**Hand-over after the visit to a conveyor builder**

They build parcel and pallet conveyors and want a decentralised motor speed controller: a frequency converter that hangs on the frame beside each motor, with no cabinet. A fitter must be able to swap a unit by unplugging it. They take 10,000 a year. It is a middle-priced product: cost counts, but a line stop costs them more.

**Given by the plant**
- Mains 400 V three-phase, 10 kA behind the feeder's breaker. Motor 4 kW, 8.5 A, half as much again for a minute at starting, with a spring brake of 0.6 A.
- Power plugs to ISO 23570: Q4/2 for mains, Q8/0 for the motor, both at the bottom.
- Seven M12 ports: two Ethernet, two sensor, one actuator, one 24 V, one safe torque off. Each needs a status light.
- M6 screws in the frame on 173 x 245 mm. One person hangs the unit, then tightens it.
- Padlocks with 5 to 7 mm shackles.

**Targets**
- Room on the frame: 250 mm wide and 220 mm deep, M12 cables plugged in; 380 mm high with every handle and lever at its worst, power plugs not counted.
- At most 4.5 kg.
- IP65, -10 to 40 °C, shocks of 10 g.
- A mains isolator on the unit, worked by hand under load, lockable at off only.
- A key for automatic, off or hand, and a selector for direction.
- Loaded conveyors stop quickly; the unit deals with the braking energy itself.
- Nothing thicker than 4 mm may reach moving parts through an opening in the front.
- Parts that wear out are changed without breaking the housing's seal. Fuses are changed on the frame, without unplugging anything inside.

**The maker** moulds plastics and assembles electronics. It has no foundry, and assembly is by hand at benches with ordinary tools.

## Design

Sizes are in millimetres. X runs right and Y up from the middle of the mounting face; Z is the depth from it.

## What the conveyor asks

- **Heat.** I estimate 95 W of loss at full load: 75 W from the power module, 20 W from the rest.
- **Shock.** I size for 15 g, not 10. Heat sink, power stage and fan weigh about 2 kg, so 2 x 15 x 9.81 = 294 N pulls on their fixings.
- **Hands.** The isolator turns at about 1 N m; its drive is sized for 2 N m.
- **Water.** Every opening needs a seal, and screws should stay outside the seal where they can.

## Decisions

**1. A plastic box with a metal window for the heat.** A cast aluminium housing is the usual rival. A box of 220 x 222 x 110 has 0.195 m² of wall. At 3 mm that is 1.6 kg in aluminium and 0.7 kg in polycarbonate. The difference lifts my 3.7 kg estimate to about 4.6 kg, over the limit, and there is no foundry. So base and cover are flame-retardant polycarbonate, and an extruded 6063 heat sink closes a window in the cover.

**2. A fan on the fins.** The sink is 140 x 186 x 46 with 15 fins at 8 pitch. Its fin flanks add up to 1,009 mm, and 1,009 x 186 gives 0.19 m². In still air, at about 5 W/m²K, 75 W would heat it by some 79 K. Growing the fins to the 220 depth limit adds 64 mm of height and, with 2 mm fins and 4.5 mm side walls, about 1.3 kg: 4.8 kg in all, even without the fan and its shroud. An 80 mm fan brings the sink to an estimated 0.35 K/W, so 75 x 0.35 = 26 K. A 40 mm fan inside carries the other 20 W to the sink and walls; if the sink took it all, that would add 7 K.

**3. Sink on the left, controls on the right, all facing front.** Ports on a side wall would fit in height, but a plug and its cable bend take some 50 mm, and 220 + 50 exceeds 250. On the front they stand at Z 79, well behind the fan's grille at 195. The ports sit in two columns at 30.5 pitch. Key and selector share a deck above them.

**4. A wearing fan outside the seal.** The outer fan is potted and sits in a moulded shroud held by four M4 screws. Its lead ends in a sealed coupling over a short fin; a silicone grommet takes the pigtail through the sink. The grille's slots are 3.3 wide.

**5. An isolator that can be locked.** Pulling the mains plug would isolate too, but a plug is no load switch and takes no padlock. I use a cam switch behind the top wall. Each pole opens at two places by 3.7 - 0.6 = 3.1, so 6.2 in series. Silver-nickel tips meet at about 2.2 N, and steel splitters stand at both ends of each arc chamber.
- A steel square drives the cams. Carried out to the handle it could not be sealed by an O-ring, so a round journal of glass-filled polyamide is moulded over its end. The steel stops 1.8 below the handle screw's hole, which leaves solid plastic in the water's way.
- A slider in the handle rises 8, only at off, where the plate's lip has its one opening. Its toe then bolts handle to plate, and its window shows 7.1 for the shackle.

**6. Joints that keep their squeeze.** Plastic creeps under a screw head, so the cover's M5 screws clamp steel sleeves onto headed brass inserts. At 2.5 N m a screw pulls about 2,500 N; over the sleeve's 13.9 mm² that is 180 MPa.

| Seal | Squeeze |
|---|---|
| Cover foam, 3 high in 2.15 | 28% |
| Sink foam, 2 in 1.35 | 33% |
| Shaft O-ring, 1.5 in 1.2 | 20% |
| Port O-rings, 1.5 in 1.15 | 23% |

**7. A cover that hangs open.** The mains fuses sit in the base, and the brake's two on the power board in the cover. A loose cover would hang 2.7 kg on its leads. Two wire-rope lanyards, 96 between their eyes, carry it instead, and the crossing leads have longer loops of 118 to 140.

**8. Braking inside.** A 400 ohm thick-film resistor is screwed to the sink. With the chopper set at 765 V it takes 765² / 400 = 1.46 kW, against a rating of 1.5 kW for 1 s. Below 390 ohm it would be overloaded, so its tolerance must be fixed or its value raised. A thermal switch under its middle screw guards it.

**9. Earth never switched.** A brass bar joins inlet, motor outlet, filter and sink. Mains wire is 2.5 mm² (7.8 / 2.5 = 3.1 A/mm²) and motor wire 1.5 mm² (5.7 A/mm²).

## Making 10,000 a year

- **Injection moulding:** base (four slides), cover, shroud, switch bodies, handle, slider, light pipes. Walls are cored and drafted by at least half a degree, apart from short stretches. The service cap's thread in the cover needs an unscrewing core.
- **Extruded, sawn, faced, anodised, tapped:** heat sink. Its floor is thicker where screws enter.
- **Stamping:** brass contacts, lead plate, arc splitters. The contacts are silvered.
- **Sawn drawn bar:** switch shaft and earth bar.
- **Steel-rule dies:** foam gaskets, front foils, insulating sheet.
- **Boards:** power, filter, control and network boards. Power and filter boards are to be varnished against dew.
- **Bought:** fans, M12 ports, power connectors with levers, key switch, selector, vent, power module, capacitors, fuses, resistor, O-rings and fasteners.

## Building from two halves

1. Base: set inserts and sleeves; fit vent and connectors.
2. Build the switch as a block and fit it from inside; add plate and handle. With the handle at off, drop the slider in and drive its pin.
3. Add filter board, earth bar, wiring and clips; snap the terminal cover on.
4. Cover: inserts, sleeves, light pipes, foils, key switch, selector and ports.
5. Screw the sink over its gasket, with two lanyard eyes under the lowest screws. Fit grommet, fan with shroud, resistor, power board and lead plate.
6. Lay the control board over the ports' tails and solder it, so that the nuts set the ports' places first. Add the network board and insulating sheet.
7. Lay the cover gasket, stand the cover open at the base's lower edge, fix lanyards and earth, plug the leads, close, and screw down crosswise.
8. Fit the service cap; test earth, insulation, tightness and load.

## Against the hand-over note

The model does not yet have four changes that are required below before release: it still has the inner fan, the isolator that a welded pole can bend, the 6.2 mounting holes and the 7.1 shackle window.

| Target | Verdict |
|---|---|
| Width 250, depth 220 | Met: 220 and 195 |
| Height 380 | Met: about 330, slider lifted and inlet lever down |
| 4.5 kg | Met by estimate, 3.7 kg; to be weighed |
| M6 on 173 x 245, one person | Not shown for errors of pitch. Heads and washers up to 12 across do pass: the two upper screws wait in the frame, pass through 12.5 keyholes, and carry the unit once it has dropped 6.5. The lower two then go in through 6.2 holes. These and the slots leave M6 just 0.2 for the errors of frame and moulding; they must grow to 6.6 (ISO 273, medium), and the errors be added up. Slots open at the top would leave the fitter holding 3.7 kg while driving the first screw. The box sits 1.5 lower than the middle of the four screws; centred, the keyholes would cut 1.35 into its top wall. The lower left head passes the vent by 0.5; a socket spanner wider than 13 would strike it, so that screw is turned with a hexagon key or a flat ring spanner. The motor lever must be shut, or it covers the lower right screw. The keyhole and hole in the middle are spare |
| Mains, motor and starting current, brake, 10 kA | To be tested |
| Power plugs, seven M12 ports, lights | Provided; fit of the cable hoods to be tested |
| Swap by unplugging | Met: all plant leads end in nine plugs outside |
| IP65 | To be tested, with cap on and connectors mated or capped |
| -10 to 40 °C | To be tested; sink 66 to 73 °C by estimate |
| 10 g | To be tested; 294 N over six M4 screws is 49 N each on average, before the sink's overhang is counted |
| Isolator under load | To be tested |
| Lock at off only, 5 to 7 shackles | Off only: met, unless a pole has welded shut. Shackles: the 7.1 x 7.7 window leaves just 0.1 at 7, less than mouldings scatter, so it must be made larger; to be tested on moulded parts |
| Key and selector | Met: three positions each |
| Braking energy | Not shown: the resistor takes 1.46 kJ in its 1 s. The buyer must be asked for load, speed and stops an hour, and each stop's energy worked out, then tested |
| 4 mm limit at the blades | Met: 3.3 slots |
| Wearing parts and fuses | Outer fan: met, seal untouched. Inner fan: missed, its change opens the cover. It must go before release; how the 20 W reach sink and walls without it has to be worked out, and measured at 40 °C. Fuses: reached with the inner leads connected; the leads' slack is to be tested, and the time the link needs to discharge from the chopper's 765 V worked out and marked on the cover |
| Middle price | Not costed; parts, tools and bench time are to be priced for 10,000 a year |

**Weak spots**
- If both tips of a pole weld fast, a 2 N m hand puts about 660 N on the bridge (cam arm 3.0), which bends for good near 200 N. The handle could then reach off with that pole closed, and a fitter could padlock it and touch live parts. Before release everything from handle to fixed contacts must stand at least three times the normal 1 N m, which is 1,000 N on the bridge, so that a weld stops the handle short of off; a welded-contact test must show it, and the switch may grow.
- Ratings of the electronic parts, the inrush thermistor's and thermal switch's trip points, and the Ethernet switch's strapping must be checked against data sheets.
- Radio emission is judged only from the distances between leads, and must be measured to IEC 61800-3 before release. Firmware is still to be written.

design.py (build123d, millimetres) builds the pieces and their assembly, and ends with product, the parts list, where each made piece names the folder of its shop programs. Its other words: bodies: what moves as one, the first standing still; joins: how the copies of a body hold; joints: a tree, each at 0 in the pose drawn; after: joints that move first; holds_by: the pair that keeps a setting, or hand, or load; loose: taken away before the rest moves; flexible: thin and springy; stops: copies that meet at the end of a range; followers: pushed along until they touch; springs: their two ends; cables: drawn only; order: each copy with the way it comes from, and how far; show: about six seconds of the product at work; stands: false if it is held, hung or bolted down; mounted: what a wall, door or bench holds; comes_out: pulls right out; along: threaded on before the wire is fixed; slings: cloth or cord fast to two bodies; in_place: wound, tied or threaded where it sits; yearly: how many are made in a year; spec: the ratings, loads, sizes and flows of such a product; drives: what moves each axis; tools: tool points with their payload; harnesses: wires and cables with their ends, holds and runs, cut to length. Part 1 of 5:

FILE: design.py
"""Decentralised motor speed controller: 400 V, 8.5 A, 4 kW, IP65, with repair switch, fan and Ethernet."""

import math

from build123d import *


# Housing frame: X to the right and Y up from the middle of the mounting face, Z out from that face.
MIDDLE_HEIGHT = 147  # of the mounting face above the mains inlet's end
WALL = 3
M3_CLEAR, PILOTS = 3.4, {2.9: 2.3, 4.2: 3.3}  # holes for machine screws and tapping screws
SHUT_OFF = 3.5  # the lean of faces where a mould's halves meet
DRAFT, PLAY, LEAD_IN = 0.5, 0.2, 0.3  # the least draft; room on each side of a moulding that moves; a hole's chamfer
FINE_CORD, FINE_GROOVE = 1, 0.78  # the thin O-rings, and their grooves' depth
LUG, LOCK_WASHER, WAVE_WASHER = 0.8, 0.9, 0.5  # thicknesses for M4

# Base
WIDTH, HEIGHT, FLANGE_R, FLANGE_BLEND = 220, 270, 5, 1.5
BODY_HEIGHT, BODY_R, BASE_BLEND = 222, 6, 0.8
JOINT = 47  # where base and cover meet
FLOOR = 6  # front of the floor and of the flanges' webs
EAR, EAR_X = 10, 77.5  # the flanges' thick ends
EAR_BOSS = 5.4  # radius left solid round their holes
SLOT, SLOT_PITCH = 6.2, (173, 245)  # for M6 screws in the conveyor's frame
EAR_HOLE, EAR_HOLE_PITCH = 6.5, (202, 237)
KEYHOLE, KEYHOLE_Y, KEYHOLE_RISE = 12.5, 117.5, 6.5  # the unit hangs on the upper screws, whose heads pass just above the box
GUSSET_X, GUSSET_Z = 11.5, 11.5
TROUGH_X, TROUGH_R, TROUGH_DEPTH = (27.5, 63.5), 18, 3.5  # room for two cable glands
KNOCKOUT, KNOCKOUT_PAD = 20.3, 25  # a round knock-out for an M20 gland, and a square one for a connector
POCKET_Z, POCKET_DEPTH = (12, 41), 2.5
SIDE_POCKETS = [(-98, -78), (-47, 101)]
LABEL_RECESS, LABEL_Y, LABEL_Z = 20, -63, 24
TOP_POCKETS = [(-102, -66), (-19, 10), (42.5, 48.5), (79, 102)]
BOTTOM_POCKETS = [(-102, -69), (-17, 21), (75, 102)]
BACK_CELLS, BACK_RIB = (4, 4), 2  # ribbed back

# Joint of base and cover
SEAL_HALF, SEAL_NOTCH = (107.6, 108.6), (93, 94.5)  # the gasket passes inside the corner screws
SEAL_R, SEAL_NOTCH_R = 5, 8
RIM_INSIDE = 2.3  # from the gasket's middle to the base's inner wall
GROOVE, GROOVE_DEPTH = 2.4, 3.5
GASKET, GASKET_HEIGHT = 2.2, 3  # foam, squeezed by 28%: soft enough for four corner screws
TONGUE, TONGUE_HEIGHT = 1.5, 1.35
COVER_SCREW_PITCH, COVER_WASHER = (202, 203), (5.3, 10, 1)
PILLAR_HEAD, SEAT_FLOOR = 6, 4  # round an insert in the base, and under a screw's head in the cover
SCREW_SLEEVE, SCREW_TUBE = (5.6, 7), 9.4  # steel, in a moulded tube: it carries the screw's load down to the insert
SLEEVE_GRIP, SLEEVE_TIGHT = 5, 0.05
KNURL_BITE = 0.1  # a headed insert is melted into a hole so much smaller
BASE_INSERT = dict(size=5, body=6.4, length=PILLAR_HEAD, head=8, head_t=1)  # its head takes the whole end of the sleeve
LANYARD, LANYARD_POSTS, LANYARD_SEAT = 2.5, [(-81, -92), (12, -92)], 14.5  # two coated wire ropes carry the opened cover
EYE, EYE_T, EYE_KNEE, EYE_ANGLE, EYE_REACH, EYE_BARREL = 9, 1, 5.5, 60, 12, (3.8, 8)  # their angled eyes

# Cover
COVER_DRAFT, COVER_BLEND = 3, 1
ROOT_BLEND = 0.8  # at the foot of ribs and bosses
SCREW_SEAT, FACE, CAP_PAD, DECK, CAP_SEAT, HUMP, RIB = 71, 79, 82, 87, 91, 110, 117  # its levels
NOTCH, NOTCH_R, NOTCH_FOOT, NOTCH_BLEND = (94, 95.5), 6, 0.8, 1.5
RIB_X, RIB_R, RIB_TIP, RIB_FOOT = 36.5, 21, 3, 2  # the guard rib beside the heat sink
RIB_INSIDE_Y, RIB_FALL_X, RIB_END_X, RIB_END_R = 105, 68, 91.5, 8
FACE_X, DECK_Y = 42.5, 54  # where the control face and the switch deck begin
CAP_PAD_R, CAP_COLLAR = 19.5, 35.6
CAP_AT = (62.5, 35)
PAD_X, PAD_Y = CAP_AT[0] + CAP_PAD_R, CAP_AT[1] - CAP_PAD_R
KEY_AT, SELECTOR_AT = (57.5, 72), (88.5, 72)
DEVICE_HOLE = 22.3  # IEC 60947-5-1, with its 3.2 notch
PORT_PITCH, PORT_HOLE = 30.5, 15.2
LEFT_PORTS = [(CAP_AT[0], -0.5 - k * PORT_PITCH) for k in range(4)]  # sensor, actuator, sensor, safe torque off
RIGHT_PORTS = [(90, 14.5 - k * PORT_PITCH) for k in range(3)]  # Ethernet twice, 24 V
LIGHT_X, LIGHT_ROWS, LIGHT_OFFSET = (51, 101), (45.5, 33.5), 7.75
FACE_LIGHTS = [
    *[(LIGHT_X[0], y + side * LIGHT_OFFSET) for _, y in LEFT_PORTS for side in (1, -1)][:-1],
    *[(LIGHT_X[1], y + side * LIGHT_OFFSET) for _, y in RIGHT_PORTS for side in (1, -1)][:-1],
    *[(RIGHT_PORTS[0][0], y) for y in LIGHT_ROWS],
    (LIGHT_X[1], LIGHT_ROWS[1]),
]
FAULT_LIGHT = (LIGHT_X[1], LIGHT_ROWS[0])
DECK_LIGHTS = [(SELECTOR_AT[0] + side * 9.5, 89) for side in (-1, 1)]
LIGHT, FAULT_LIGHT_D = 2.1, 3.6
LIGHT_LAND, LIGHT_HEAD_T = 1.7, 1.2  # round each window the foil is stuck so wide to the light pipe's head, and across its seam
LIGHT_TIGHT, LIGHT_GAP, LIGHT_FLAT = 0.02, 1.5, 0.4  # a light pipe in its hole, its distance from the board, and the flat for its gate
FOIL, FOIL_X, FOIL_Y, FOIL_MARGIN = 0.2, (43, 106), (-107, 103), 1.5  # the front foils, in their recesses
PORT_LAND = 17.6  # each port's nut bears on the cover, through the foil
DECK_FOIL_X, SCALLOP_R, SCALLOP_ANGLE = 103.5, 15.3, 50  # the deck's foil ends at the switches' bezels
BRACE, BRACE_FOOT, BRACE_PITCH, SIDE_BRACES = 1.8, 56, 32, (7, 36, 62)  # ribs that carry the heat sink's seat
SEAT_RIB, SEAT_RIM, BRACE_ROOM, KNEE_R = 6, 2.2, 1.5, 5  # they run to a rim round its window, clear of the power board

# Heat sink; its places are measured from its own middle
SINK_X = -34.5
SINK_WIDTH, SINK_LENGTH, SINK_DEPTH = 140, 186, 46
FIN_PITCH, FIN_ROOT, FIN_TIP, SHORT_FIN = 8, 2.6, 1.6, 32
CHANNEL_FLOORS = [7, 11, 11, 13, 13, 7, 7, 13, 7, 7, 7, 13, 13, 11, 11, 7]  # thick where screws enter
SINK_SIDE, SINK_HEAD = 4.5, 8  # side wall, and its head for the shroud's screws
SINK_SCREWS = [(-32, 81.5), (32, 81.5), (-48, 0), (48, 0), (-32, -81.5), (32, -81.5)]
SINK_SLEEVE = (4.8, 6.5)  # steel, in the cover: the screws clamp metal on metal
SINK_TAP_DEPTH, SHROUD_TAP_DEPTH, TAP_RUN_OUT = 9.5, 10.5, 1.2
WINDOW, WINDOW_R, WINDOW_LUG = (112, 148), 4.5, (32, 16)  # in the cover, with a lug for each side screw
SINK_SEAL, SINK_SEAL_R = (126, 178), 8  # the gasket's middle line
SINK_GASKET, SINK_GASKET_T, SINK_GROOVE_DEPTH = 4, 2, 1.35  # foam, squeezed by a third
LEAD_AT, LEAD_HOLE, LEAD_FLOOR, LEAD_SLEEVE, LEAD = (52, -25), 5, CHANNEL_FLOORS[-2], 24, 2.8  # the fan lead's way through the sink
COUPLING_AT, COUPLING_Z = (55.5, 16), 39.5  # a sealed plug over the short fin, so that the fan is changed from outside
GROMMET, GROMMET_BARB = 5.5, 6  # its wall is squeezed by a fifth between the hole and the lead

# Fan shroud
SHROUD, SHROUD_WALL = (145, 191), 2
SHROUD_PLAY = 0.75  # on each side of the heat sink, as extruded and sawn
SHROUD_LIP, SHROUD_RIM = 6, 2.5  # behind and before the fins' tips
SLOPE_TOP, TOWER_TOP, GRILLE_CROWN = 14, 36, 3
TOWER = 85.5
SHROUD_BLENDS = {SHROUD_RIM: 1, SLOPE_TOP: 2, TOWER_TOP: 1.2}
SHROUD_SCREW_PITCH, SHROUD_SCREW_RECESS = (132, 136), 10.5
GRILLE_HUB, GRILLE_SLOT, GRILLE_PITCH, GRILLE_SLOTS = 17, 3.3, 4.7, 5
GRILLE = GRILLE_HUB + GRILLE_SLOTS * GRILLE_PITCH - 1  # its radius
SPOKE, SPOKES, DIMPLE = 2.4, 8, 13
TUNNEL, TUNNEL_TOP, TUNNEL_WALL, TUNNEL_END = 5, 8.5, 1.5, 70.7

# Fans: side, depth, hole pitch, hole, flange, duct, hub, struts, their depth
OUTER_FAN = dict(side=80, depth=25, pitch=71.5, hole=4.3, flange=4, duct=76.4, hub=35, struts=4, strut=3)
INNER_FAN = dict(side=40, depth=10, pitch=32, hole=3.5, flange=5, duct=37.4, hub=21, struts=3, strut=2)
BLADES = 7
INNER_FAN_AT = (-54, -69)

# Lead plate: it stands on the power board's two lower posts, carries the inner fan, and takes the pull of the leads from the base
LEAD_PLATE_T, LEAD_PLATE_GAP, LEAD_PLATE_R, FAN_SEAT = 2, 25, 3, 43
FAN_PORT, FAN_PORT_R, FAN_PORTS = 10, 13.5, 6
TIE_HOLE, TIE_HOLE_PITCH, TIE_LAND = 4.3, 10, 5.5  # a cable tie goes through two holes, so far from the edge
MOTOR_TIE, MAINS_TIE, EARTH_TIE, ARM_TIES = (2, -80), (26, -68), (-88, -78), [(-4, -10), (6, -10)]

# Repair switch; heights are measured from the base's top wall
SWITCH_X, SWITCH_Z = -42.5, 28
SWITCH_PANEL, SWITCH_RIB, SWITCH_RIB_X = 6.2, 1.5, 18.5  # the wall there, with the two ribs that the switch stands on
SWITCH_GASKET, SWITCH_GASKET_R, SWITCH_GASKET_T = 32, 4, 2  # squeezed by a third
PLATE, PLATE_HEIGHT, PLATE_RING, PLATE_WALL = 43, 10, 12.5, 2
WELL_R, LOCK_LIP_R = 14, 10.5
SWITCH_SCREW_R, SWITCH_SCREW_ANGLE = 10, 45
BLOCK_INSERT = dict(size=3, body=4, length=5.2, head=6, head_t=1.2)  # its head stands on the block
SWITCH_SLEEVE = (3.3, 4.5, SWITCH_PANEL + PLATE_WALL - BLOCK_INSERT["head_t"])  # steel, from a screw's washer down to that head
SHAFT, SHAFT_PLAY, SHAFT_TOP, SHAFT_HOLE = 5, 0.12, 1.5, 10.5  # square; it ends inside the star's journal, where no water reaches it
SHAFT_KEY = 2  # the cross hole that keys the star
STUB_FLATS, STUB_TOP, STUB_PILOT, STUB_DRAFT = 7, 11.5, 8.2, 1  # the journal's end drives the handle
HUB, HUB_FLATS, HUB_UNDER = 13.6, 10.4, 3.8  # of the handle; its flat clears the slider
HANDLE_DISC, HANDLE_UNDER = 29, 12.8
SHOULDER, SHOULDER_TOP = 12, 20
GRIP, GRIP_TAIL, GRIP_TAIL_R, GRIP_NOSE, GRIP_TOP = 11.5, 26, 11, 14.5, 30
NOSE_UNDER = 27.5
HANDLE_TURN = 90
SLIDER, SLIDER_Y, SLIDER_TOP = 3, (-7, 13), 36.5
SLIDER_LEG, SLIDER_SEAT, SLIDER_TOE, SLIDER_LIFT = (5.5, 9), 16, (2.4, 9.7), 8
SLIDER_PIN, SLIDER_PIN_LENGTH, SLIDER_PIN_AT = 1.5, 8, (4.2, 27)
SHACKLE, SHACKLE_Y = 7.1, (-2.5, 5.2)  # the lifted slider's window takes padlocks and hasps of 5 to 7 mm

# Its block: a detent housing, three contact stages and an end plate on two tie screws; depths are measured from each one's top
STAGE, STAGE_R, STAGE_WALL, STAGE_BLEND = (54, 40), 3, 1.5, 0.4
STAGE_PITCH, STAGE_FLOOR, END_PLATE = 12, 1.8, 2.5
TIE_PITCH, TIE_SPIGOT, TIE_SPIGOT_HEIGHT, SWITCH_INSERT, INSERT_BOSS = 45, 5.4, 1.5, 4, 8
DETENT_DEPTH, DETENT_FRONT, DETENT_CEILING = 12.5, 3, 6.5
JOURNAL, JOURNAL_SEAL, JOURNAL_CORD, JOURNAL_GLAND = 10, 9.5, 1.5, (12.4, 2.2)  # the shaft's O-ring is squeezed by a fifth
STAR_T, STAR_ARM, STAR_STOP = 4, 6, 12  # its thickness, and its long arms' width and reach
STAR_HUMP, STAR_HUMP_R = 8, 3.5  # the short arms meet the pawls at 35 degrees at most
PAWL, PAWL_NOSE, PAWL_ANGLE, PAWL_SEAT, PAWL_STEM = 7.4, 2, 90, 9.6, 3.5
CAM, CAM_RISE, CAM_T, CAM_IDLE = 9, 3.7, 3, 0.6  # the idle travel takes up tolerances and the tips' wear
PLUNGER, PLUNGER_LEG, PLUNGER_PEG, PEG_HEAD = 3, 4, 2, (3.4, 1.2)
STRIP, STRIP_T, STRIP_BEND = 7, 1, 1  # of the contacts
YOKE_X, YOKE_HALF, YOKE_WEB, YOKE_PILOT = (9.8, 19), 8, (8, 10), 2.5  # a fixed contact
TIP, TIP_HEIGHT, TIP_CROWN, TIP_X = 4, 1.2, 0.2, 15.5
TERMINAL, TERMINAL_HOLE, TERMINAL_NUT, TERMINAL_NUT_R = 3, 3.2, (6, 9.8, 3), 1.5
BRIDGE, BRIDGE_HOLE, BRIDGE_CHANNEL, BRIDGE_BEND = 36, 2.1, (7.8, 3.3), 0.8
SPLITTER, SPLITTER_NOTCH, SPLITTER_X, SPLITTER_YS = (5.5, 10.4, 1), (1.7, 6), 22.25, (9.4, 11.6)
SPLITTER_PAD, SPLITTER_SEAT, SPLITTER_RIB, SPLITTER_PLAY = 1.5, 2, 1.4, 0.16
GUARD_T, GUARD_HOOK, GUARD_BARB, GUARD_RIB = 1.5, 1, (0.6, 1.2), (1.2, 3)  # the terminal cover
BAY_POST = (TIP_X + 4.5, -YOKE_HALF - 6)  # the inner corner of the post between a terminal bay's two openings
CONTACT_SPRING = dict(wire=0.5, outer=4.6, active_coils=4, free_length=9, fitted_length=7.05)
DETENT_SPRING = dict(wire=1, outer=7, active_coils=3, free_length=10.6, fitted_length=8.85)
CHAMBER = STAGE_PITCH - STAGE_FLOOR
CONTACT_GAP, BRIDGE_Y = round(CAM_RISE - CAM_IDLE, 1), YOKE_HALF + 2 * TIP_HEIGHT  # each pole opens twice by that gap
STAR_Z = -DETENT_CEILING - PLAY - STAR_T / 2
STAGE_TOPS = [-DETENT_DEPTH - k * STAGE_PITCH for k in range(3)]
END_PLATE_TOP = STAGE_TOPS[-1] - STAGE_PITCH

# Key switch and selector
BEZEL, BEZEL_FRONT, BEZEL_HEIGHT, DIAL = 29.7, 25.5, 10.5, 23.5
DEVICE_STEP = 60
DEVICE_BLOCK, DEVICE_SEAL = (20, 24), 26
LOCK, LOCK_TOP = 11, 14
KEY_BOW, KEY_T, KEY_BLADE, KEY_IN = 22, 2, 7.5, 11
KNOB, KNOB_ENDS, KNOB_TOP = 11, 8, 24

# Service cap
CAP, CAP_HEIGHT, CAP_GRIP_TOP = 34.5, 4.5, 14
CAP_THREAD, CAP_PITCH, CAP_THREAD_LENGTH, CAP_BORE = 30, 1.5, 7.5, 25.5  # M30 x 1.5
CAP_GROOVE, CAP_GROOVE_Z = 30.5, (1.1, 2.2)  # for the tether's ring
TETHER_RING, TETHER_TOP, TETHER_BAND, TETHER_DEPTH = 0.9, CAP_GROOVE_Z[1] - 0.1, 1.4, 6
TETHER_STUD, TETHER_PEG = (15.5, -28), 2.5  # from the cap's axis; in the cover's anchor
TETHER_BARB = (3, 1.4)  # two on the peg
ANCHOR = (CAP_AT[0] + TETHER_STUD[0], CAP_AT[1] + TETHER_STUD[1])

# M12 ports, IEC 61076-2-101
PORT_THREAD, PORT_NUT, PORT_NUT_T = 15, 17, 2.6
PORT_FLANGE, PORT_FLATS, PORT_FLANGE_T, PORT_RIB = 22, 20, 2.5, (1.8, 10.5)
PORT_CORD, PORT_GROOVE = 1.5, (18.8, 1.15)  # the O-ring, and its groove's diameter and depth
SOCKET_FRONT, PLUG_FRONT = 11, 15  # above the control face
PORT_PIN_CIRCLE = 5

# Power connectors, ISO 23570; heights are measured from the base's bottom wall
INLET_X, OUTLET_X, CONNECTOR_Z = -43.5, 48, 31
CONNECTOR_FLANGE, CONNECTOR_FLANGE_T = (47, 31), 3
COLLAR = (44, 27)
HOOD_PEG, HOOD_PEG_OUT = 4, 3  # a cable hood has the collar's outline, and two pegs on its middle line, so far from its rim
CONTACT_BLOCK, BLOCK_OUT, BLOCK_IN = (22, 19), 25, 14
CONNECTOR_SCREW_PITCH, CONNECTOR_PILOT_DEPTH = 32, 10.6
CONNECTOR_RIB, CONNECTOR_RIB_WALL = (6.6, 12.8), 1.9  # inside the wall, for each screw's blind hole
INLET_RISE = 4.5  # its collar stands on a thicker flange
SLEEVE, SLEEVE_PITCH, SLEEVE_END, SLEEVE_WALL = 10, (16, 9), 36, 1.2  # round each of the inlet's power pins
SIGNAL_SLEEVE, SIGNAL_SLEEVE_END = 6, 34.5
POWER_PIN, SIGNAL_PIN, PIN_ROOM = 4, 1.6, 16
INLET_SIGNALS = [(0, -6.5), (0, 6.5)]
OUTLET_PITCH = 6.2
PIVOT = 11.5
LEVER_T, LEVER_INSIDE, LEVER_BEND, LEVER_EYE = 1.5, COLLAR[1] + 1, 2, 5.2
LEVER_ARM, LEVER_REACH = (10, 20), 25
LEVER_BRIDGE = 15.5  # where the bridge begins: shut, it lies 0.6 beside the hood
LEVER_SLOT, LEVER_SLOT_RADII, LEVER_SLOT_CENTRE, LEVER_SLOT_SWEEP = 1.8, (15.5, 20.5), (15.5, 12.5), 28
THUMB, THUMB_ROOT, THUMB_R, THUMB_ANGLE, THUMB_LENGTH, THUMB_CORNER, THUMB_BLEND = 22, 1, 5, 65, 8, 5, 0.9
STUD_HEAD, STUD_HEAD_T, STUD_SHOULDER = 8, 1.2, 5
STUD_NECK = (LEVER_INSIDE - COLLAR[1]) / 2 + LEVER_T
LEVER_TILT, LEVER_SWING = 20, 30  # the outlet's lever stands shut, and opens by so much
LEVER_SEAT, LEVER_NOSE, LEVER_FLANK = 6.5, 1.2, 28  # the peg's place under the pivot; the nose passes it with 0.25 of squeeze
HOOK_R, HOOK_AT, HOOK_BACK, HOOK_T = 5, (9.5, -12.3), 35, 3  # the inlet's lever: its tip from the pivot, and the slope behind that
HOOK_SEAT, THROAT_ANGLE, THROAT_DEPTH, HOOK_SWING = 8.9, 45, 7, 65  # it draws the cable hood's pegs in, and locks 0.4 past centre
HOOK_HEEL, HOOK_PAD, HOOK_RIDGE, HOOK_RIDGES = 25, (42, 53), 1.2, 3
HOOK_TOP = PIVOT - CONNECTOR_FLANGE_T  # where it meets the flange
VENT_X, VENT_Z, VENT_HOLE, VENT_SEAL = -79, 26.5, 12.3, 13  # gland hole M12

# Ratings
MAINS_VOLTS, MAINS_AMPS, MOTOR_AMPS, BRAKE_AMPS, CONTROL_VOLTS = 400, 7.8, 8.5, 0.6, 24

# Boards
BOARD, BOARD_HOLE = 1.6, 3.2
MODULE, MODULE_HEIGHT, MODULE_SCREW_PITCH = (48, 56.7), 12, 53
THERMAL_FILM = (40, 50, 0.1)
MODULE_GRID = 3.2  # the pins stand on this grid about the module's middle
MODULE_PINS = [  # column and row as seen from the board
    *[(-5, row) for row in (7.5, 6.5, 3.5, 2.5, 1.5, -1.5, -2.5, -3.5, -6.5, -7.5)],
    *[(5, k - 7.5) for k in (*range(11), 14, 15)],
    (-4, -7.5), (-1, -7.5), (2, -7.5), (2, 1.5), (-2, 1.5), (-2, 2.5), (0, 4.5), (1, 4.5), (-3, 5.5), (-2, 5.5), (2, 6.5), (2, 7.5),
]
POWER_BOARD, POWER_POST_PITCH = (128, 176), (96, 136)
EARTH_POST_AT, EARTH_POST = (-51, -18), 20
CAPACITOR, CAPACITOR_FOOT = (41.5, 24, 44), 0.5  # a slim link of 40 uF needs no choke, and stays under 1,200 V in a 4 kV surge
CAPACITOR_PINS, CAPACITOR_LEAD, CAPACITOR_HOLE = 37.5, 1, 1.4
CAPACITORS = [(-25, 66), (0, 66)]
BRAKE_FUSES = [(-28, 39.5), (-40, 39.5)]  # as seen from the board
RESISTOR, RESISTOR_AT, RESISTOR_SCREW_PITCH, RESISTOR_PAD = (74, 30, 1.5), (-4, -52), 32, 0.1  # three screws press it onto its pad
GLAZE, GLAZE_BAY, POTTING, POTTING_AT = (53, 28, 0.2), 10, (9, 10, 6), (21, -8)  # on the resistor
THERMAL_SWITCH, THERMAL_SWITCH_REACH = (8, 10, 4), 15  # its lug lies under the resistor's middle screw
RESISTOR_LEADS_AT = (-45, -53)  # where they pass the power board
TAIL, TAIL_LENGTH, TAIL_HOLE, DEVICE_TAIL_PITCH = 1, 3, 1.4, (10, 18)  # of the ports and contact elements; the holes take up the cover's shrinkage
SCREEN_TAILS = [(0, 6.75), (0, -6.75)]  # of an Ethernet socket's shell
SERVICE_AT, SERVICE_PEG, SERVICE_PEG_PITCH = (CAP_AT[0], CAP_AT[1] - 0.75), 3.45, 11.43  # the RJ45 socket's pegs
SERVICE_SOCKET, SERVICE_OFFSET, SERVICE_HOLE = (15.6, 16.6, 16.4), 1.75, 0.9
PIN_PITCH, PIN_HOLE, PIN_SOCKET = 2.54, 1, 8.5
STACK_AT, STACK_SIZE = (46, -46), (2, 7)  # the network board's supply and signals
CABLE_HEADERS, CABLE_HEADER_SIZE = [(x - 10.5, y) for x, y in RIGHT_PORTS[:2]], (1, 4)  # its two Ethernet lines
RIBBON_Y = 50  # of both ribbon headers
RIBBON = ["+24V", "+24V", "GND", "STO_A", "GND", "STO_B", "GND", "COMMAND", "REPLY", "GND"]  # each safety line lies between two returns
CONTROL_SEAT = 66  # the control board's front
CONTROL_X, CONTROL_HALF, CONTROL_NOTCH = (42, 104), 103, (89, 90.5)
STACK_POSTS = [(48, -15.75), (96, -0.75), (48, -76.75), (96, -76.75)]
CONTROL_POSTS = [(95.5, 39.5), (70, 95)]
NETWORK_GAP, SHEET_GAP, SHEET = 12, 6, 0.5
NETWORK_Y = (-84, 24)
SHEET_X, SHEET_Y, SHEET_R = (38, 102), (-88, 28), 4
NETWORK_SEAT = CONTROL_SEAT - BOARD - NETWORK_GAP
SHEET_SEAT = NETWORK_SEAT - BOARD - SHEET_GAP
POST_TOP = 14  # of the posts in the base
FILTER_AT, FILTER_X, FILTER_WIDTH = (30, 8), (-109, 72), 78  # its places are measured from the choke's axis
FILTER_FIXINGS = [(x, y) for xs, y in (((-104, -50, 41.5), -34), ((-104, -5, 67), 34)) for x in xs]
FUSE, FUSE_LENGTH, FUSE_CAP, FUSE_AXIS = 6.35, 31.8, 6.4, 7  # fuse 6x32
FUSE_AT, FUSE_PITCH = (-73.5, 7.5), 12  # the middle one of three
FUSE_CLIP, FUSE_CLIP_T, FUSE_CLIP_PITCH, FUSE_CLIP_HOLE = 7.62, 0.4, 26.6, 2
FILTER_EARTH, FILTER_WIRE_HOLE = (0, -33), 2.15
CHOKE_CORE, CHOKE_PIN_R, CHOKE_HOLE = (36, 23, 15), 21, 2
CHOKE_WIRE, CHOKE_TURNS, CHOKE_TURN_PITCH = 1.7, 10, 10  # 1.3 mH on ferrite of permeability 10,000
CARRIER, CARRIER_T, CORE_SEAT = 47, 2, 4.2
CORE_PLAY = 0.8  # on each side, for the core's coat and 2% of scatter in firing
EARTH_BAR_AT, EARTH_BAR, EARTH_PITCH = (-8, -66), (10, 62, 6), 10
CLIP, CLIP_T, CLIP_REACH, CLIP_SEAT, CLIP_WASHER = 8, 1.2, 8, 16, (4.3, 9, 0.8)
CLIPS = [(-97, -40, 0), (-97, 20, 0), (-3, 49.5, 90)]  # place and turn: they keep the unfiltered mains on the floor
FILTERED_CLIP, FILTERED_CLIP_AT = 9, (68, -62, -90)
MOTOR_CLIP, MOTOR_CLIP_AT = 10, (25, -72, -90)

UP = (Align.CENTER, Align.CENTER, Align.MIN)
DOWN = (Align.CENTER, Align.CENTER, Align.MAX)
QUADRANTS = [(1, 1), (-1, 1), (-1, -1), (1, -1)]


def corners(pitch, middle=(0, 0)):
    """The four places of a rectangular pattern."""
    return [(middle[0] + sx * pitch[0] / 2, middle[1] + sy * pitch[1] / 2) for sx, sy in QUADRANTS]


def level(z):
    return Plane.XY.offset(z)


def rounded(points, grow=0.0):
    """A face through corners (x, y, radius), listed anticlockwise, and grown all round."""
    bends = []
    for before, (x, y, radius), after in zip(points[-1:] + points[:-1], points, points[1:] + points[:1]):
        come, go = Vector(x - before[0], y - before[1]).normalized(), Vector(after[0] - x, after[1] - y).normalized()
        corner = Vector(x, y) + Vector(come.Y + go.Y, -come.X - go.X) * (grow / (1 + come.dot(go)))
        turn = math.atan2(come.cross(go).Z, come.dot(go))
        radius = radius and radius + (grow if turn > 0 else -grow)
        reach, inset = radius * math.tan(abs(turn) / 2), radius / math.cos(turn / 2) - radius
        bends.append((corner - come * reach, corner + (go - come).normalized() * inset, corner + go * reach))
    edges = []
    for bend, following in zip(bends, bends[1:] + bends[:1]):
        if bend[0] != bend[2]:
            edges.append(Edge.make_three_point_arc(*bend))
        edges.append(Edge.make_line(bend[2], following[0]))
    return Face(Wire(edges))


def drafted(points, start, end, draft, grow=0.0, blend=0.0):
    """The outline raised from one level to another, narrowing by the draft on its way; a blend rounds its far end."""
    narrowing = abs(end - start) * math.tan(math.radians(draft))
    body = Solid.make_loft([level(start) * rounded(points, grow).wire(), level(end) * rounded(points, grow - narrowing).wire()], ruled=True)
    return body.fillet(blend, body.edges().group_by(Axis.Z)[-(end > start)]) if blend else body


def oblong(xs, ys, radius=0.0):
    """The corners of a rectangle between two x and two y."""
    (x0, x1), (y0, y1) = sorted(xs), sorted(ys)
    return [(x0, y0, radius), (x1, y0, radius), (x1, y1, radius), (x0, y1, radius)]


def patch(xs, ys, radius=0.0):
    return rounded(oblong(xs, ys, radius))


def about(middle, size):
    return middle - size / 2, middle + size / 2


def mirrored(half):
    """The right half of an outline, from below upward, and its mirror image."""
    return half + [(-x, y, r) for x, y, r in reversed(half) if x]


def fourfold(quarter):
    """The upper right quarter of an outline, continued all round."""
    return [(sx * x, sy * y, r) for sx, sy in QUADRANTS for x, y, r in quarter[:: sx * sy]]


def seal_line(grow):
    (x, y), (notch_x, notch_y) = ([v + grow for v in place] for place in (SEAL_HALF, SEAL_NOTCH))
    return fourfold([(x, notch_y, SEAL_R + grow), (notch_x, notch_y, SEAL_NOTCH_R - grow), (notch_x, y, SEAL_R + grow)])


SEAL_LINE = seal_line(0)


def seal_band(width, start, end, draft):
    """A band along the cover gasket's middle line."""
    return drafted(SEAL_LINE, start, end, draft, width / 2) - drafted(SEAL_LINE, start, end, -draft, -width / 2)


def sink_band(width):
    with BuildSketch(mode=Mode.PRIVATE) as band:
        RectangleRounded(SINK_SEAL[0] + width, SINK_SEAL[1] + width, SINK_SEAL_R + width / 2)
        RectangleRounded(SINK_SEAL[0] - width, SINK_SEAL[1] - width, SINK_SEAL_R - width / 2, mode=Mode.SUBTRACT)
    return band.face()


# Frames of the units, in the housing frame. Those on the top and bottom walls have z up and y toward the mounting face, but the vent's has z down and y away from it.
SINK = Pos(SINK_X, 0, HUMP)
SWITCH = Location((SWITCH_X, BODY_HEIGHT / 2, SWITCH_Z), (-90, 0, 0))
SWITCH_BLOCK = SWITCH * Pos(0, 0, -SWITCH_PANEL)
INLET, OUTLET = (Location((x, -BODY_HEIGHT / 2, CONNECTOR_Z), (-90, 0, 0)) for x in (INLET_X, OUTLET_X))
VENT = Location((VENT_X, POCKET_DEPTH - BODY_HEIGHT / 2, VENT_Z), (90, 0, 0))
FLIP = Rot(0, 180, 0)
SWITCH_SCREWS = [Rot(0, 0, SWITCH_SCREW_ANGLE + turn) * Pos(SWITCH_SCREW_R, 0) for turn in (0, 180)]
EARTH_HOLES = [(0, (k - 2.5) * EARTH_PITCH) for k in range(6)]
EARTH_TAPS, EARTH_FIXINGS = EARTH_HOLES[1:-1], [EARTH_HOLES[0], EARTH_HOLES[-1]]
EARTH_POINTS, EARTH_BAR_POSTS = ([(EARTH_BAR_AT[0], EARTH_BAR_AT[1] + y) for _, y in places] for places in (EARTH_TAPS, EARTH_FIXINGS))
CLIP_PLACES = [Pos(x, y, CLIP_SEAT) * Rot(0, 0, turn) for x, y, turn in (*CLIPS, FILTERED_CLIP_AT, MOTOR_CLIP_AT)]
CLIP_POSTS = [tuple((place * Pos(bore / 2 + CLIP_REACH, 0)).position)[:2] for place, bore in zip(CLIP_PLACES, [CLIP] * len(CLIPS) + [FILTERED_CLIP, MOTOR_CLIP])]
FILTER_POSTS = [(FILTER_AT[0] + x, FILTER_AT[1] + y) for x, y in FILTER_FIXINGS]
CONNECTOR_SCREW_XS = [x for middle in (INLET_X, OUTLET_X) for x in about(middle, CONNECTOR_SCREW_PITCH)]
MODULE_SCREWS = [(side * MODULE_SCREW_PITCH / 2, 0) for side in (-1, 1)]
RESISTOR_SCREWS = [(RESISTOR_AT[0] + side * RESISTOR_SCREW_PITCH, RESISTOR_AT[1]) for side in (-1, 1, 0)]
SINK_TAPS = {4: SINK_SCREWS + MODULE_SCREWS + RESISTOR_SCREWS + [EARTH_POST_AT], 3: corners(POWER_POST_PITCH)}


# ---------------------------------------------------------------- housing


def mounting_plate():
    """Thick ears, a thinner web and two gussets on each flange; all thin out toward its edge, for the mould's slides."""
    half_y, top = BODY_HEIGHT / 2, HEIGHT / 2
    thinning = (top - half_y) * math.tan(math.radians(DRAFT))

    def relief(y, gusset, grow):
        near, beyond = about(GUSSET_X, WALL)
        half = [(near, FLOOR, 0), (near, gusset, 0), (beyond, gusset, 0), (beyond, FLOOR, 0), (EAR_X, FLOOR, 1), (EAR_X, EAR, FLANGE_BLEND + 0.5), (WIDTH, EAR, 0), (WIDTH, JOINT, 0)]
        return Plane.XZ.offset(-y) * rounded(mirrored(half), grow)

    with BuildPart(mode=Mode.PRIVATE) as plate:
        with BuildSketch():
            RectangleRounded(WIDTH, HEIGHT, FLANGE_R)
        extrude(amount=EAR)
        for side in (1, -1):
            extrude(patch(about(0, 2 * (GUSSET_X + WALL)), (side * half_y, side * top)), GUSSET_Z)
            loft([relief(side * half_y, GUSSET_Z, 0), relief(side * top, FLOOR + 1, thinning)], ruled=True, mode=Mode.SUBTRACT)
        rim = plate.edges().filter_by_position(Axis.Z, FLOOR - 1, EAR - 0.01).filter_by(lambda edge: edge.bounding_box().min.Z > 1)
        fillet([edge for edge in rim if abs(edge.center().X) > WIDTH / 2 - FLANGE_R or abs(edge.center().Y) > top - 0.01 and abs(edge.center().X) > GUSSET_X + WALL], FLANGE_BLEND)
        with Locations(*[Location((x, half_y, FLOOR - TROUGH_DEPTH + TROUGH_R), (-90, 0, 0)) for x in TROUGH_X]):
            Cone(TROUGH_R, TROUGH_R + thinning, top - half_y, align=UP, mode=Mode.SUBTRACT)
    return plate.part


def base_room():
    rib = Solid.extrude(Plane.XZ * rounded(mirrored([(SWITCH_RIB / 2 + 0.2, 0, 0), (SWITCH_RIB / 2 - 0.2, SWITCH_Z + 10, 0.4)])), (0, -SWITCH_PANEL, 0))
    ribs = [Pos(SWITCH_X + side * SWITCH_RIB_X, BODY_HEIGHT / 2) * rib for side in (1, -1)]
    span = (-BODY_HEIGHT / 2, CONNECTOR_RIB[1] - BODY_HEIGHT / 2)
    ribs += [drafted(oblong(about(x, CONNECTOR_RIB[0]), span, 2.5), FLOOR, CONNECTOR_Z + CONNECTOR_RIB[0] / 2, DRAFT, blend=2) for x in CONNECTOR_SCREW_XS]
    with BuildPart(mode=Mode.PRIVATE) as room:
        add(drafted(SEAL_LINE, JOINT, FLOOR, DRAFT, -RIM_INSIDE))
        fillet(room.edges().group_by(Axis.Z)[0], BASE_BLEND)
        add(ribs, mode=Mode.SUBTRACT)
    return room.part


def quartered(points):
    """An outline in the upper right quarter, and its three mirror images."""
    return [[(sx * x, sy * y, r) for x, y, r in points[:: sx * sy]] for sx, sy in QUADRANTS]


def screw_post(radius, height):
    """A post that narrows to that radius, blended into the floor that it stands on."""
    foot = radius + height * math.tan(math.radians(1))
    section = [(0, -1, 0), (foot + 1, -1, 0), (foot + 1, 0, 0), (foot, 0, ROOT_BLEND), (radius, height, 0), (0, height, 0)]
    return Solid.revolve(Plane.XZ * rounded(section), 360, Axis.Z)


def pilot_hole(size, depth):  # blind, for a tapping screw
    return Solid.make_cone(PILOTS[size] / 2 - 0.08, PILOTS[size] / 2 + 0.03, depth, level(-depth))


def corner_cores(inner, outer):
    """The outlines of the hollows in the four screw pillars: so far from the gasket's line, and from the outside."""
    (x0, y0), x1, y1 = (v + inner for v in SEAL_NOTCH), WIDTH / 2 - outer, BODY_HEIGHT / 2 - outer
    return quartered([(x0, y0, SEAL_NOTCH_R - inner), (x1, y0, 1.5), (x1, y1, 1.5), (x0, y1, 1.5)])


def make_base():
    half_x, half_y, top = WIDTH / 2, BODY_HEIGHT / 2, HEIGHT / 2
    columns, screw_y = [k * SLOT_PITCH[0] / 2 for k in (-1, 0, 1)], KEYHOLE_Y + KEYHOLE_RISE - SLOT_PITCH[1]  # screw_y is the lower screws' level
    with BuildPart() as base:
        add(mounting_plate())
        with BuildSketch(Plane((0, 0, EAR), (-1, 0, 0), (0, 0, -1))):
            with Locations(*corners(EAR_HOLE_PITCH)):
                Circle(EAR_HOLE / 2)
            with Locations(*[(x, KEYHOLE_Y + KEYHOLE_RISE / 2) for x in columns]):
                SlotCenterToCenter(KEYHOLE_RISE, SLOT, rotation=90)
            with Locations(*[(x, screw_y) for x in columns]):
                Circle(SLOT / 2)
        extrude(amount=EAR, taper=-DRAFT, mode=Mode.SUBTRACT)
        with Locations(*[(x, KEYHOLE_Y) for x in columns]):
            Cone(KEYHOLE / 2 + 0.1, KEYHOLE / 2, EAR + 1, align=UP, mode=Mode.SUBTRACT)

        # Tub, with the gasket's groove in its rim
        with BuildSketch(level(FLOOR)):
            RectangleRounded(WIDTH, BODY_HEIGHT, BODY_R)
        extrude(amount=JOINT - FLOOR)
        add(base_room(), mode=Mode.SUBTRACT)
        add(seal_band(GROOVE, JOINT, JOINT - GROOVE_DEPTH, 1), mode=Mode.SUBTRACT)

        # Pockets that keep the four walls even
        side = [oblong(span, POCKET_Z, 2) for span in SIDE_POCKETS] + [oblong(about(LABEL_Y, LABEL_RECESS), about(LABEL_Z, LABEL_RECESS), 1)]
        upper = [oblong(span, POCKET_Z, 2) for span in TOP_POCKETS] + [oblong(about(x, KNOCKOUT_PAD), (POCKET_Z[0], POCKET_Z[0] + KNOCKOUT_PAD), 2) for x in TROUGH_X]
        lower = [oblong(span, POCKET_Z, 2) for span in BOTTOM_POCKETS] + [oblong(about(x, CONNECTOR_FLANGE[0]), (EAR + 1, CONNECTOR_Z - CONNECTOR_FLANGE[1] / 2 - 0.5), 1) for x in (INLET_X, OUTLET_X)]
        for plane, wall, pockets in ((Plane.YZ, half_x, side), (Plane.YZ, -half_x, side), (Plane.XZ, -half_y, upper), (Plane.XZ, half_y, lower)):
            add([plane * drafted(pocket, wall, wall - math.copysign(POCKET_DEPTH, wall), 3, blend=BASE_BLEND) for pocket in pockets], mode=Mode.SUBTRACT)
        with BuildPart(mode=Mode.SUBTRACT):  # under the switch plate
            add(Plane.XZ * drafted(oblong(about(SWITCH_X, PLATE - 5), (EAR, POCKET_Z[1]), 2), -half_y, POCKET_DEPTH - half_y, 3))
            boss = oblong(about(0, 2 * SWITCH_SCREW_R + 8), about(0, SHAFT_HOLE + 4), 6)
            add(SWITCH * Rot(0, 0, SWITCH_SCREW_ANGLE) * drafted(boss, 0, -POCKET_DEPTH, -3), mode=Mode.SUBTRACT)
        with BuildSketch(Plane.XZ.offset(POCKET_DEPTH - half_y)):
            with Locations((TROUGH_X[0], POCKET_Z[0] + KNOCKOUT_PAD / 2)):
                Circle(KNOCKOUT / 2)
            with Locations((TROUGH_X[1], POCKET_Z[0] + KNOCKOUT_PAD / 2)):
                RectangleRounded(KNOCKOUT, KNOCKOUT, 1.5)
        extrude(amount=1, taper=10, mode=Mode.SUBTRACT)

        # Back, cored out between ribs, behind the flanges, under the corners and under the connectors' screws
        pitch = [(size - 2 * WALL + BACK_RIB) / count for size, count in zip((WIDTH, BODY_HEIGHT), BACK_CELLS)]
        with GridLocations(*pitch, *BACK_CELLS):
            add(drafted(oblong(*[about(0, size - BACK_RIB) for size in pitch], 4), 0, FLOOR - WALL, 3, blend=BASE_BLEND), mode=Mode.SUBTRACT)
        trench = oblong((-SEAL_HALF[0], SEAL_HALF[0]), (-SEAL_HALF[1], SEAL_HALF[1]), 3)
        add(drafted(trench, 0, EAR - WALL, 1, 0.7) - drafted(trench, 0, EAR - WALL, -1, -0.9), mode=Mode.SUBTRACT)
        webs = [oblong((sx * 10, sx * (EAR_X + 1)), (sy * half_y, sy * (top - WALL)), 3) for sx, sy in QUADRANTS[1:]]
        webs += [oblong((TROUGH_X[0] + 12, TROUGH_X[1] - 12), (half_y, top - WALL), 2)]
        webs += [oblong(about(GUSSET_X + 1, 7), (half_y, top - WALL), 2), oblong((-8, 8), (-half_y, screw_y + EAR_BOSS), 2)]
        add([drafted(web, 0, FLOOR - WALL, 3, blend=BASE_BLEND) for web in webs], mode=Mode.SUBTRACT)
        left, right, low, high = EAR_X + WALL, half_x - 2.5, half_y - 3.5, top - WALL
        (slot_x, slot_y), (hole_x, hole_y) = (SLOT_PITCH[0] / 2, -screw_y), corners(EAR_HOLE_PITCH)[0]
        round_hole = [(right, hole_y - EAR_BOSS, 1.5), (hole_x - EAR_BOSS, hole_y - EAR_BOSS, 5), (hole_x - EAR_BOSS, hole_y + EAR_BOSS, 5), (right, hole_y + EAR_BOSS, 1.5)]
        round_slot = [(slot_x + EAR_BOSS, high, 1.5), (slot_x + EAR_BOSS, slot_y - EAR_BOSS, 5), (left, slot_y - EAR_BOSS, 1.5)]
        ears = quartered([(left, low, 1.5), (hole_x - 6, low, 1), (hole_x - 6, low - 11, 6), (right, low - 11, 1.5), *round_hole, (right, high, 2), *round_slot])[2:]
        beside_keyhole = [
            [(hole_x - 6, low - 11, 6), (right, low - 11, 1.5), (right, hole_y - EAR_BOSS, 1.5), (hole_x - 6, hole_y - EAR_BOSS, 5)],
            oblong((slot_x + EAR_BOSS, right), (hole_y + EAR_BOSS, high), 2),
        ]
        ears += [ear for core in beside_keyhole for ear in quartered(core)[:2]]
        ears += [oblong((side * left, side * hole_x), (-slot_y - EAR_BOSS, 0.5 - high), 1.5) for side in (1, -1)]
        add([drafted(ear, 0, EAR - WALL, 2, blend=0.6) for ear in ears], mode=Mode.SUBTRACT)
        add([drafted(core, 0, JOINT - PILLAR_HEAD, DRAFT, blend=ROOT_BLEND) for core in corner_cores(0, 3.8)], mode=Mode.SUBTRACT)
        span = (POCKET_DEPTH + CONNECTOR_RIB_WALL - half_y, CONNECTOR_RIB[1] - CONNECTOR_RIB_WALL - half_y)
        add([drafted(oblong(about(x, CONNECTOR_RIB[0] - 2 * CONNECTOR_RIB_WALL), span, 1.2), 0, CONNECTOR_Z - WALL, DRAFT, blend=BASE_BLEND) for x in CONNECTOR_SCREW_XS], mode=Mode.SUBTRACT)
        with Locations(*[(x, y, JOINT) for x, y in corners(COVER_SCREW_PITCH)]):
            CounterBoreHole((BASE_INSERT["body"] - KNURL_BITE) / 2, (BASE_INSERT["head"] + PLAY) / 2, BASE_INSERT["head_t"], PILLAR_HEAD)

        # Openings for the repair switch, the connectors and the vent
        with Locations(SWITCH):
            CounterSinkHole(SHAFT_HOLE / 2, SHAFT_HOLE / 2 + LEAD_IN, SWITCH_PANEL)
            with Locations(*SWITCH_SCREWS):
                CounterSinkHole((SWITCH_SLEEVE[1] - SLEEVE_TIGHT) / 2, SWITCH_SLEEVE[1] / 2 + LEAD_IN, SWITCH_PANEL)
        with BuildSketch(Plane(INLET), Plane(OUTLET)):
            RectangleRounded(CONTACT_BLOCK[0] + 1.5, CONTACT_BLOCK[1] + 1.5, 2)
        extrude(amount=8, taper=1, mode=Mode.SUBTRACT)
        with Locations(INLET, OUTLET):
            with GridLocations(CONNECTOR_SCREW_PITCH, 0, 2, 1):
                add(FLIP * pilot_hole(2.9, CONNECTOR_PILOT_DEPTH), mode=Mode.SUBTRACT)
        with Locations(VENT):
            Hole(VENT_HOLE / 2, 6)
        with Locations((SWITCH_X, half_y - SWITCH_PANEL + STAR_Z, FLOOR)):  # room for the rear pawl's stem
            Cone(PAWL_STEM, PAWL_STEM + 1, 0.6, align=DOWN, mode=Mode.SUBTRACT)

        # Posts for the filter board, earth bar, lanyards and wire clips
        posts = [
            (FILTER_POSTS + EARTH_BAR_POSTS, POST_TOP, 2.9),
            (LANYARD_POSTS, LANYARD_SEAT, 4.2),
            (CLIP_POSTS, CLIP_SEAT, 4.2),
        ]
        for places, height, size in posts:
            add([Pos(x, y, FLOOR) * screw_post(PILOTS[size] / 2 + 2.1, height - FLOOR) for x, y in places])
            with Locations(*[(x, y, height) for x, y in places]):
                add(pilot_hole(size, height - FLOOR + 0.6), mode=Mode.SUBTRACT)
    return base.part


def make_cover_gasket():
    with BuildPart() as gasket:
        extrude(rounded(SEAL_LINE, GASKET / 2) - rounded(SEAL_LINE, -GASKET / 2), GASKET_HEIGHT)
    return gasket.part


def face_foil_outline():
    """Clear of the lower screw's notch, the cap's pad and the tether's anchor."""
    left, right, low, high = FOIL_X[0] + RIB_FOOT, FOIL_X[1], FOIL_Y[0], DECK_Y - FOIL_MARGIN
    x, y, pad_x, pad_y = NOTCH[0] - FOIL_MARGIN - 0.5, FOIL_MARGIN + 0.5 - NOTCH[1], PAD_X + FOIL_MARGIN, PAD_Y - FOIL_MARGIN
    notch = [(left, low, 1), (x, low, 1), (x, y, NOTCH_R + 2), (right, y, 1), (right, high, 1), (pad_x, high, 1)]
    anchor = [(pad_x, CAP_AT[1] - 8, 10), (ANCHOR[0] - 1, pad_y + 6, 5), (ANCHOR[0] + 4, ANCHOR[1] - 2, 2.5), (ANCHOR[0] - 1.5, ANCHOR[1] - 4.2, 2.5), (ANCHOR[0] - 7, pad_y, 1)]
    return notch + anchor + [(left, pad_y, 1)]


def deck_foil_outline():
    """Scalloped round both bezels, so that their seals bear on the cover."""
    left, right, high, slope = FOIL_X[0], DECK_FOIL_X, FOIL_Y[1], math.radians(SCALLOP_ANGLE)
    x, y = (edge - FOIL_MARGIN - 0.5 for edge in NOTCH)
    axes, apex = (KEY_AT[0], SELECTOR_AT[0]), KEY_AT[1] + SCALLOP_R / math.cos(slope)
    bends = [(left, 0.8), (axes[0], SCALLOP_R), (sum(axes) / 2, 1), (axes[1], SCALLOP_R), (right, 0.8)]
    scallops = [(u, apex - min(abs(u - axis) for axis in axes) * math.tan(slope), radius) for u, radius in bends]
    return scallops + [(right, y, 1), (x, y, NOTCH_R + 2), (x, high, 1), (left, high, RIB_X + RIB_R - left)]


PORT_PLACES = LEFT_PORTS + RIGHT_PORTS
FACE_FOIL_HOLES = {PORT_LAND + 2 * PLAY: PORT_PLACES, LIGHT: FACE_LIGHTS, FAULT_LIGHT_D: [FAULT_LIGHT]}


def make_face_foil():
    """Self-adhesive: it seals the seam round each light pipe's head."""
    with BuildPart() as foil:
        extrude(rounded(face_foil_outline()), FOIL)
        for size, places in FACE_FOIL_HOLES.items():
            with Locations(*places):
                Hole(size / 2)
    return foil.part


def make_deck_foil():
    with BuildPart() as foil:
        extrude(rounded(deck_foil_outline()), FOIL)
        with Locations(*DECK_LIGHTS):
            Hole(LIGHT / 2)
    return foil.part

def control_bay(wall):
    """The room in front of the control face, deck and cap seat; with a wall, the same seen from inside the cover."""
    far = WIDTH
    with BuildPart(mode=Mode.PRIVATE) as bay:
        sections = [(FACE - wall, FACE_X, RIB_INSIDE_Y), (RIB, RIB_X + RIB_TIP, RIB_INSIDE_Y + 0.5)]
        loft([level(z) * rounded([(x, -far, 0), (far, -far, 0), (far, y, 0), (x, y, RIB_X + RIB_R - x)], wall) for z, x, y in sections], ruled=True)
        add(drafted(oblong((0, 2 * far), (DECK_Y + wall, far)), FACE - wall, DECK - wall, COVER_DRAFT), mode=Mode.SUBTRACT)
        add(drafted([(0, PAD_Y, 0), (PAD_X, PAD_Y, CAP_PAD_R), (PAD_X, far, 0), (0, far, 0)], CAP_PAD - wall, FACE - wall, -COVER_DRAFT, -wall), mode=Mode.SUBTRACT)
        if wall:
            add(drafted(oblong((RIB_X + RIB_R / 2, far), (DECK_Y + 20, far)), DECK - wall, RIB, -1))
    return bay.part


def window_outline():
    (x, y), (reach, lug) = corners(WINDOW)[0], corners(WINDOW_LUG)[0]
    return fourfold([(x - reach, lug, lug - 0.5), (x, lug, WINDOW_R), (x, y, WINDOW_R)])


def seat_frame():
    """A rim round the window, and braces that lead the heat sink's weight from it into the four walls."""
    lean, narrowing = (math.tan(math.radians(draft)) for draft in (COVER_DRAFT, DRAFT))
    ceiling = HUMP - WALL
    blade = Solid.make_loft([level(z) * patch(about(0, BRACE - 2 * (ceiling - z) * narrowing), (0, WIDTH)).wire() for z in (ceiling, BRACE_FOOT)])

    def brace(knee, head, foot):
        """It passes over the power board to its knee, and runs out down the wall."""
        start, wall, low = WINDOW[0] / 2 - WINDOW_R, head + (ceiling - foot) * lean, ceiling - SEAT_RIB
        outline = [(start, low, 0), (knee, low, KNEE_R), (wall - 1.5, foot, 0), (wall, foot, 0), (head, ceiling, 0), (start, ceiling, 0)]
        return blade & Solid.extrude(Plane.YZ.offset(-BRACE) * rounded(outline), (2 * BRACE, 0, 0))

    (knee_x, knee_y), (head_x, head_y) = (size / 2 + BRACE_ROOM for size in POWER_BOARD), (half - (ceiling - JOINT) * lean for half in SEAL_HALF)
    ends, sides = brace(knee_y, head_y, BRACE_FOOT), {90: brace(knee_x, head_x + SINK_X, BRACE_FOOT), -90: brace(knee_x, RIB_X + WALL / 2 - SINK_X, DECK)}
    with BuildPart(mode=Mode.PRIVATE) as frame:
        add(SINK * drafted(window_outline(), -WALL, -WALL - SEAT_RIB, 1, SEAT_RIM))
        add([Pos(SINK_X + (k - 1.5) * BRACE_PITCH, 0) * Rot(0, 0, turn) * ends for k in range(4) for turn in (0, 180)])
        add([Pos(SINK_X, side * y) * Rot(0, 0, turn) * rib for turn, rib in sides.items() for y in SIDE_BRACES for side in (1, -1)])
    return frame.part


def cover_room():
    with BuildPart(mode=Mode.PRIVATE) as room:
        add(drafted(SEAL_LINE, JOINT, HUMP - WALL, COVER_DRAFT, -TONGUE / 2))
        add([control_bay(WALL), seat_frame()], mode=Mode.SUBTRACT)
        fillet(room.edges().group_by(Axis.Z)[-1], ROOT_BLEND)
        add(SINK * drafted(window_outline(), 0, -WALL - SEAT_RIB, -1))
        with Locations((*CAP_AT, CAP_SEAT - CAP_THREAD_LENGTH)):
            Cone(CAP_THREAD / 2 + 0.3, CAP_THREAD / 2 + 0.1, CAP_THREAD_LENGTH, align=DOWN)
    return room.part


def cover_cores():
    """Round the screws' tubes. Their outer sides follow the walls; the inner ones have the least draft."""
    height = SCREW_SEAT - SEAT_FLOOR - JOINT
    inner, outer = (height * math.tan(math.radians(draft)) for draft in (DRAFT, COVER_DRAFT))
    ends = zip(corner_cores(0.85, 2.5), corner_cores(0.85 + inner, 2.5 + outer))
    cores = [Solid.make_loft([level(JOINT) * rounded(mouth).wire(), level(JOINT + height) * rounded(top).wire()], ruled=True) for mouth, top in ends]
    tubes = [Pos(*place, JOINT) * Solid.make_cone(SCREW_TUBE / 2, SCREW_TUBE / 2 + inner, height) for place in corners(COVER_SCREW_PITCH)]
    return [core.fillet(ROOT_BLEND, core.edges().group_by(Axis.Z)[-1]) - tube for core, tube in zip(cores, tubes)]
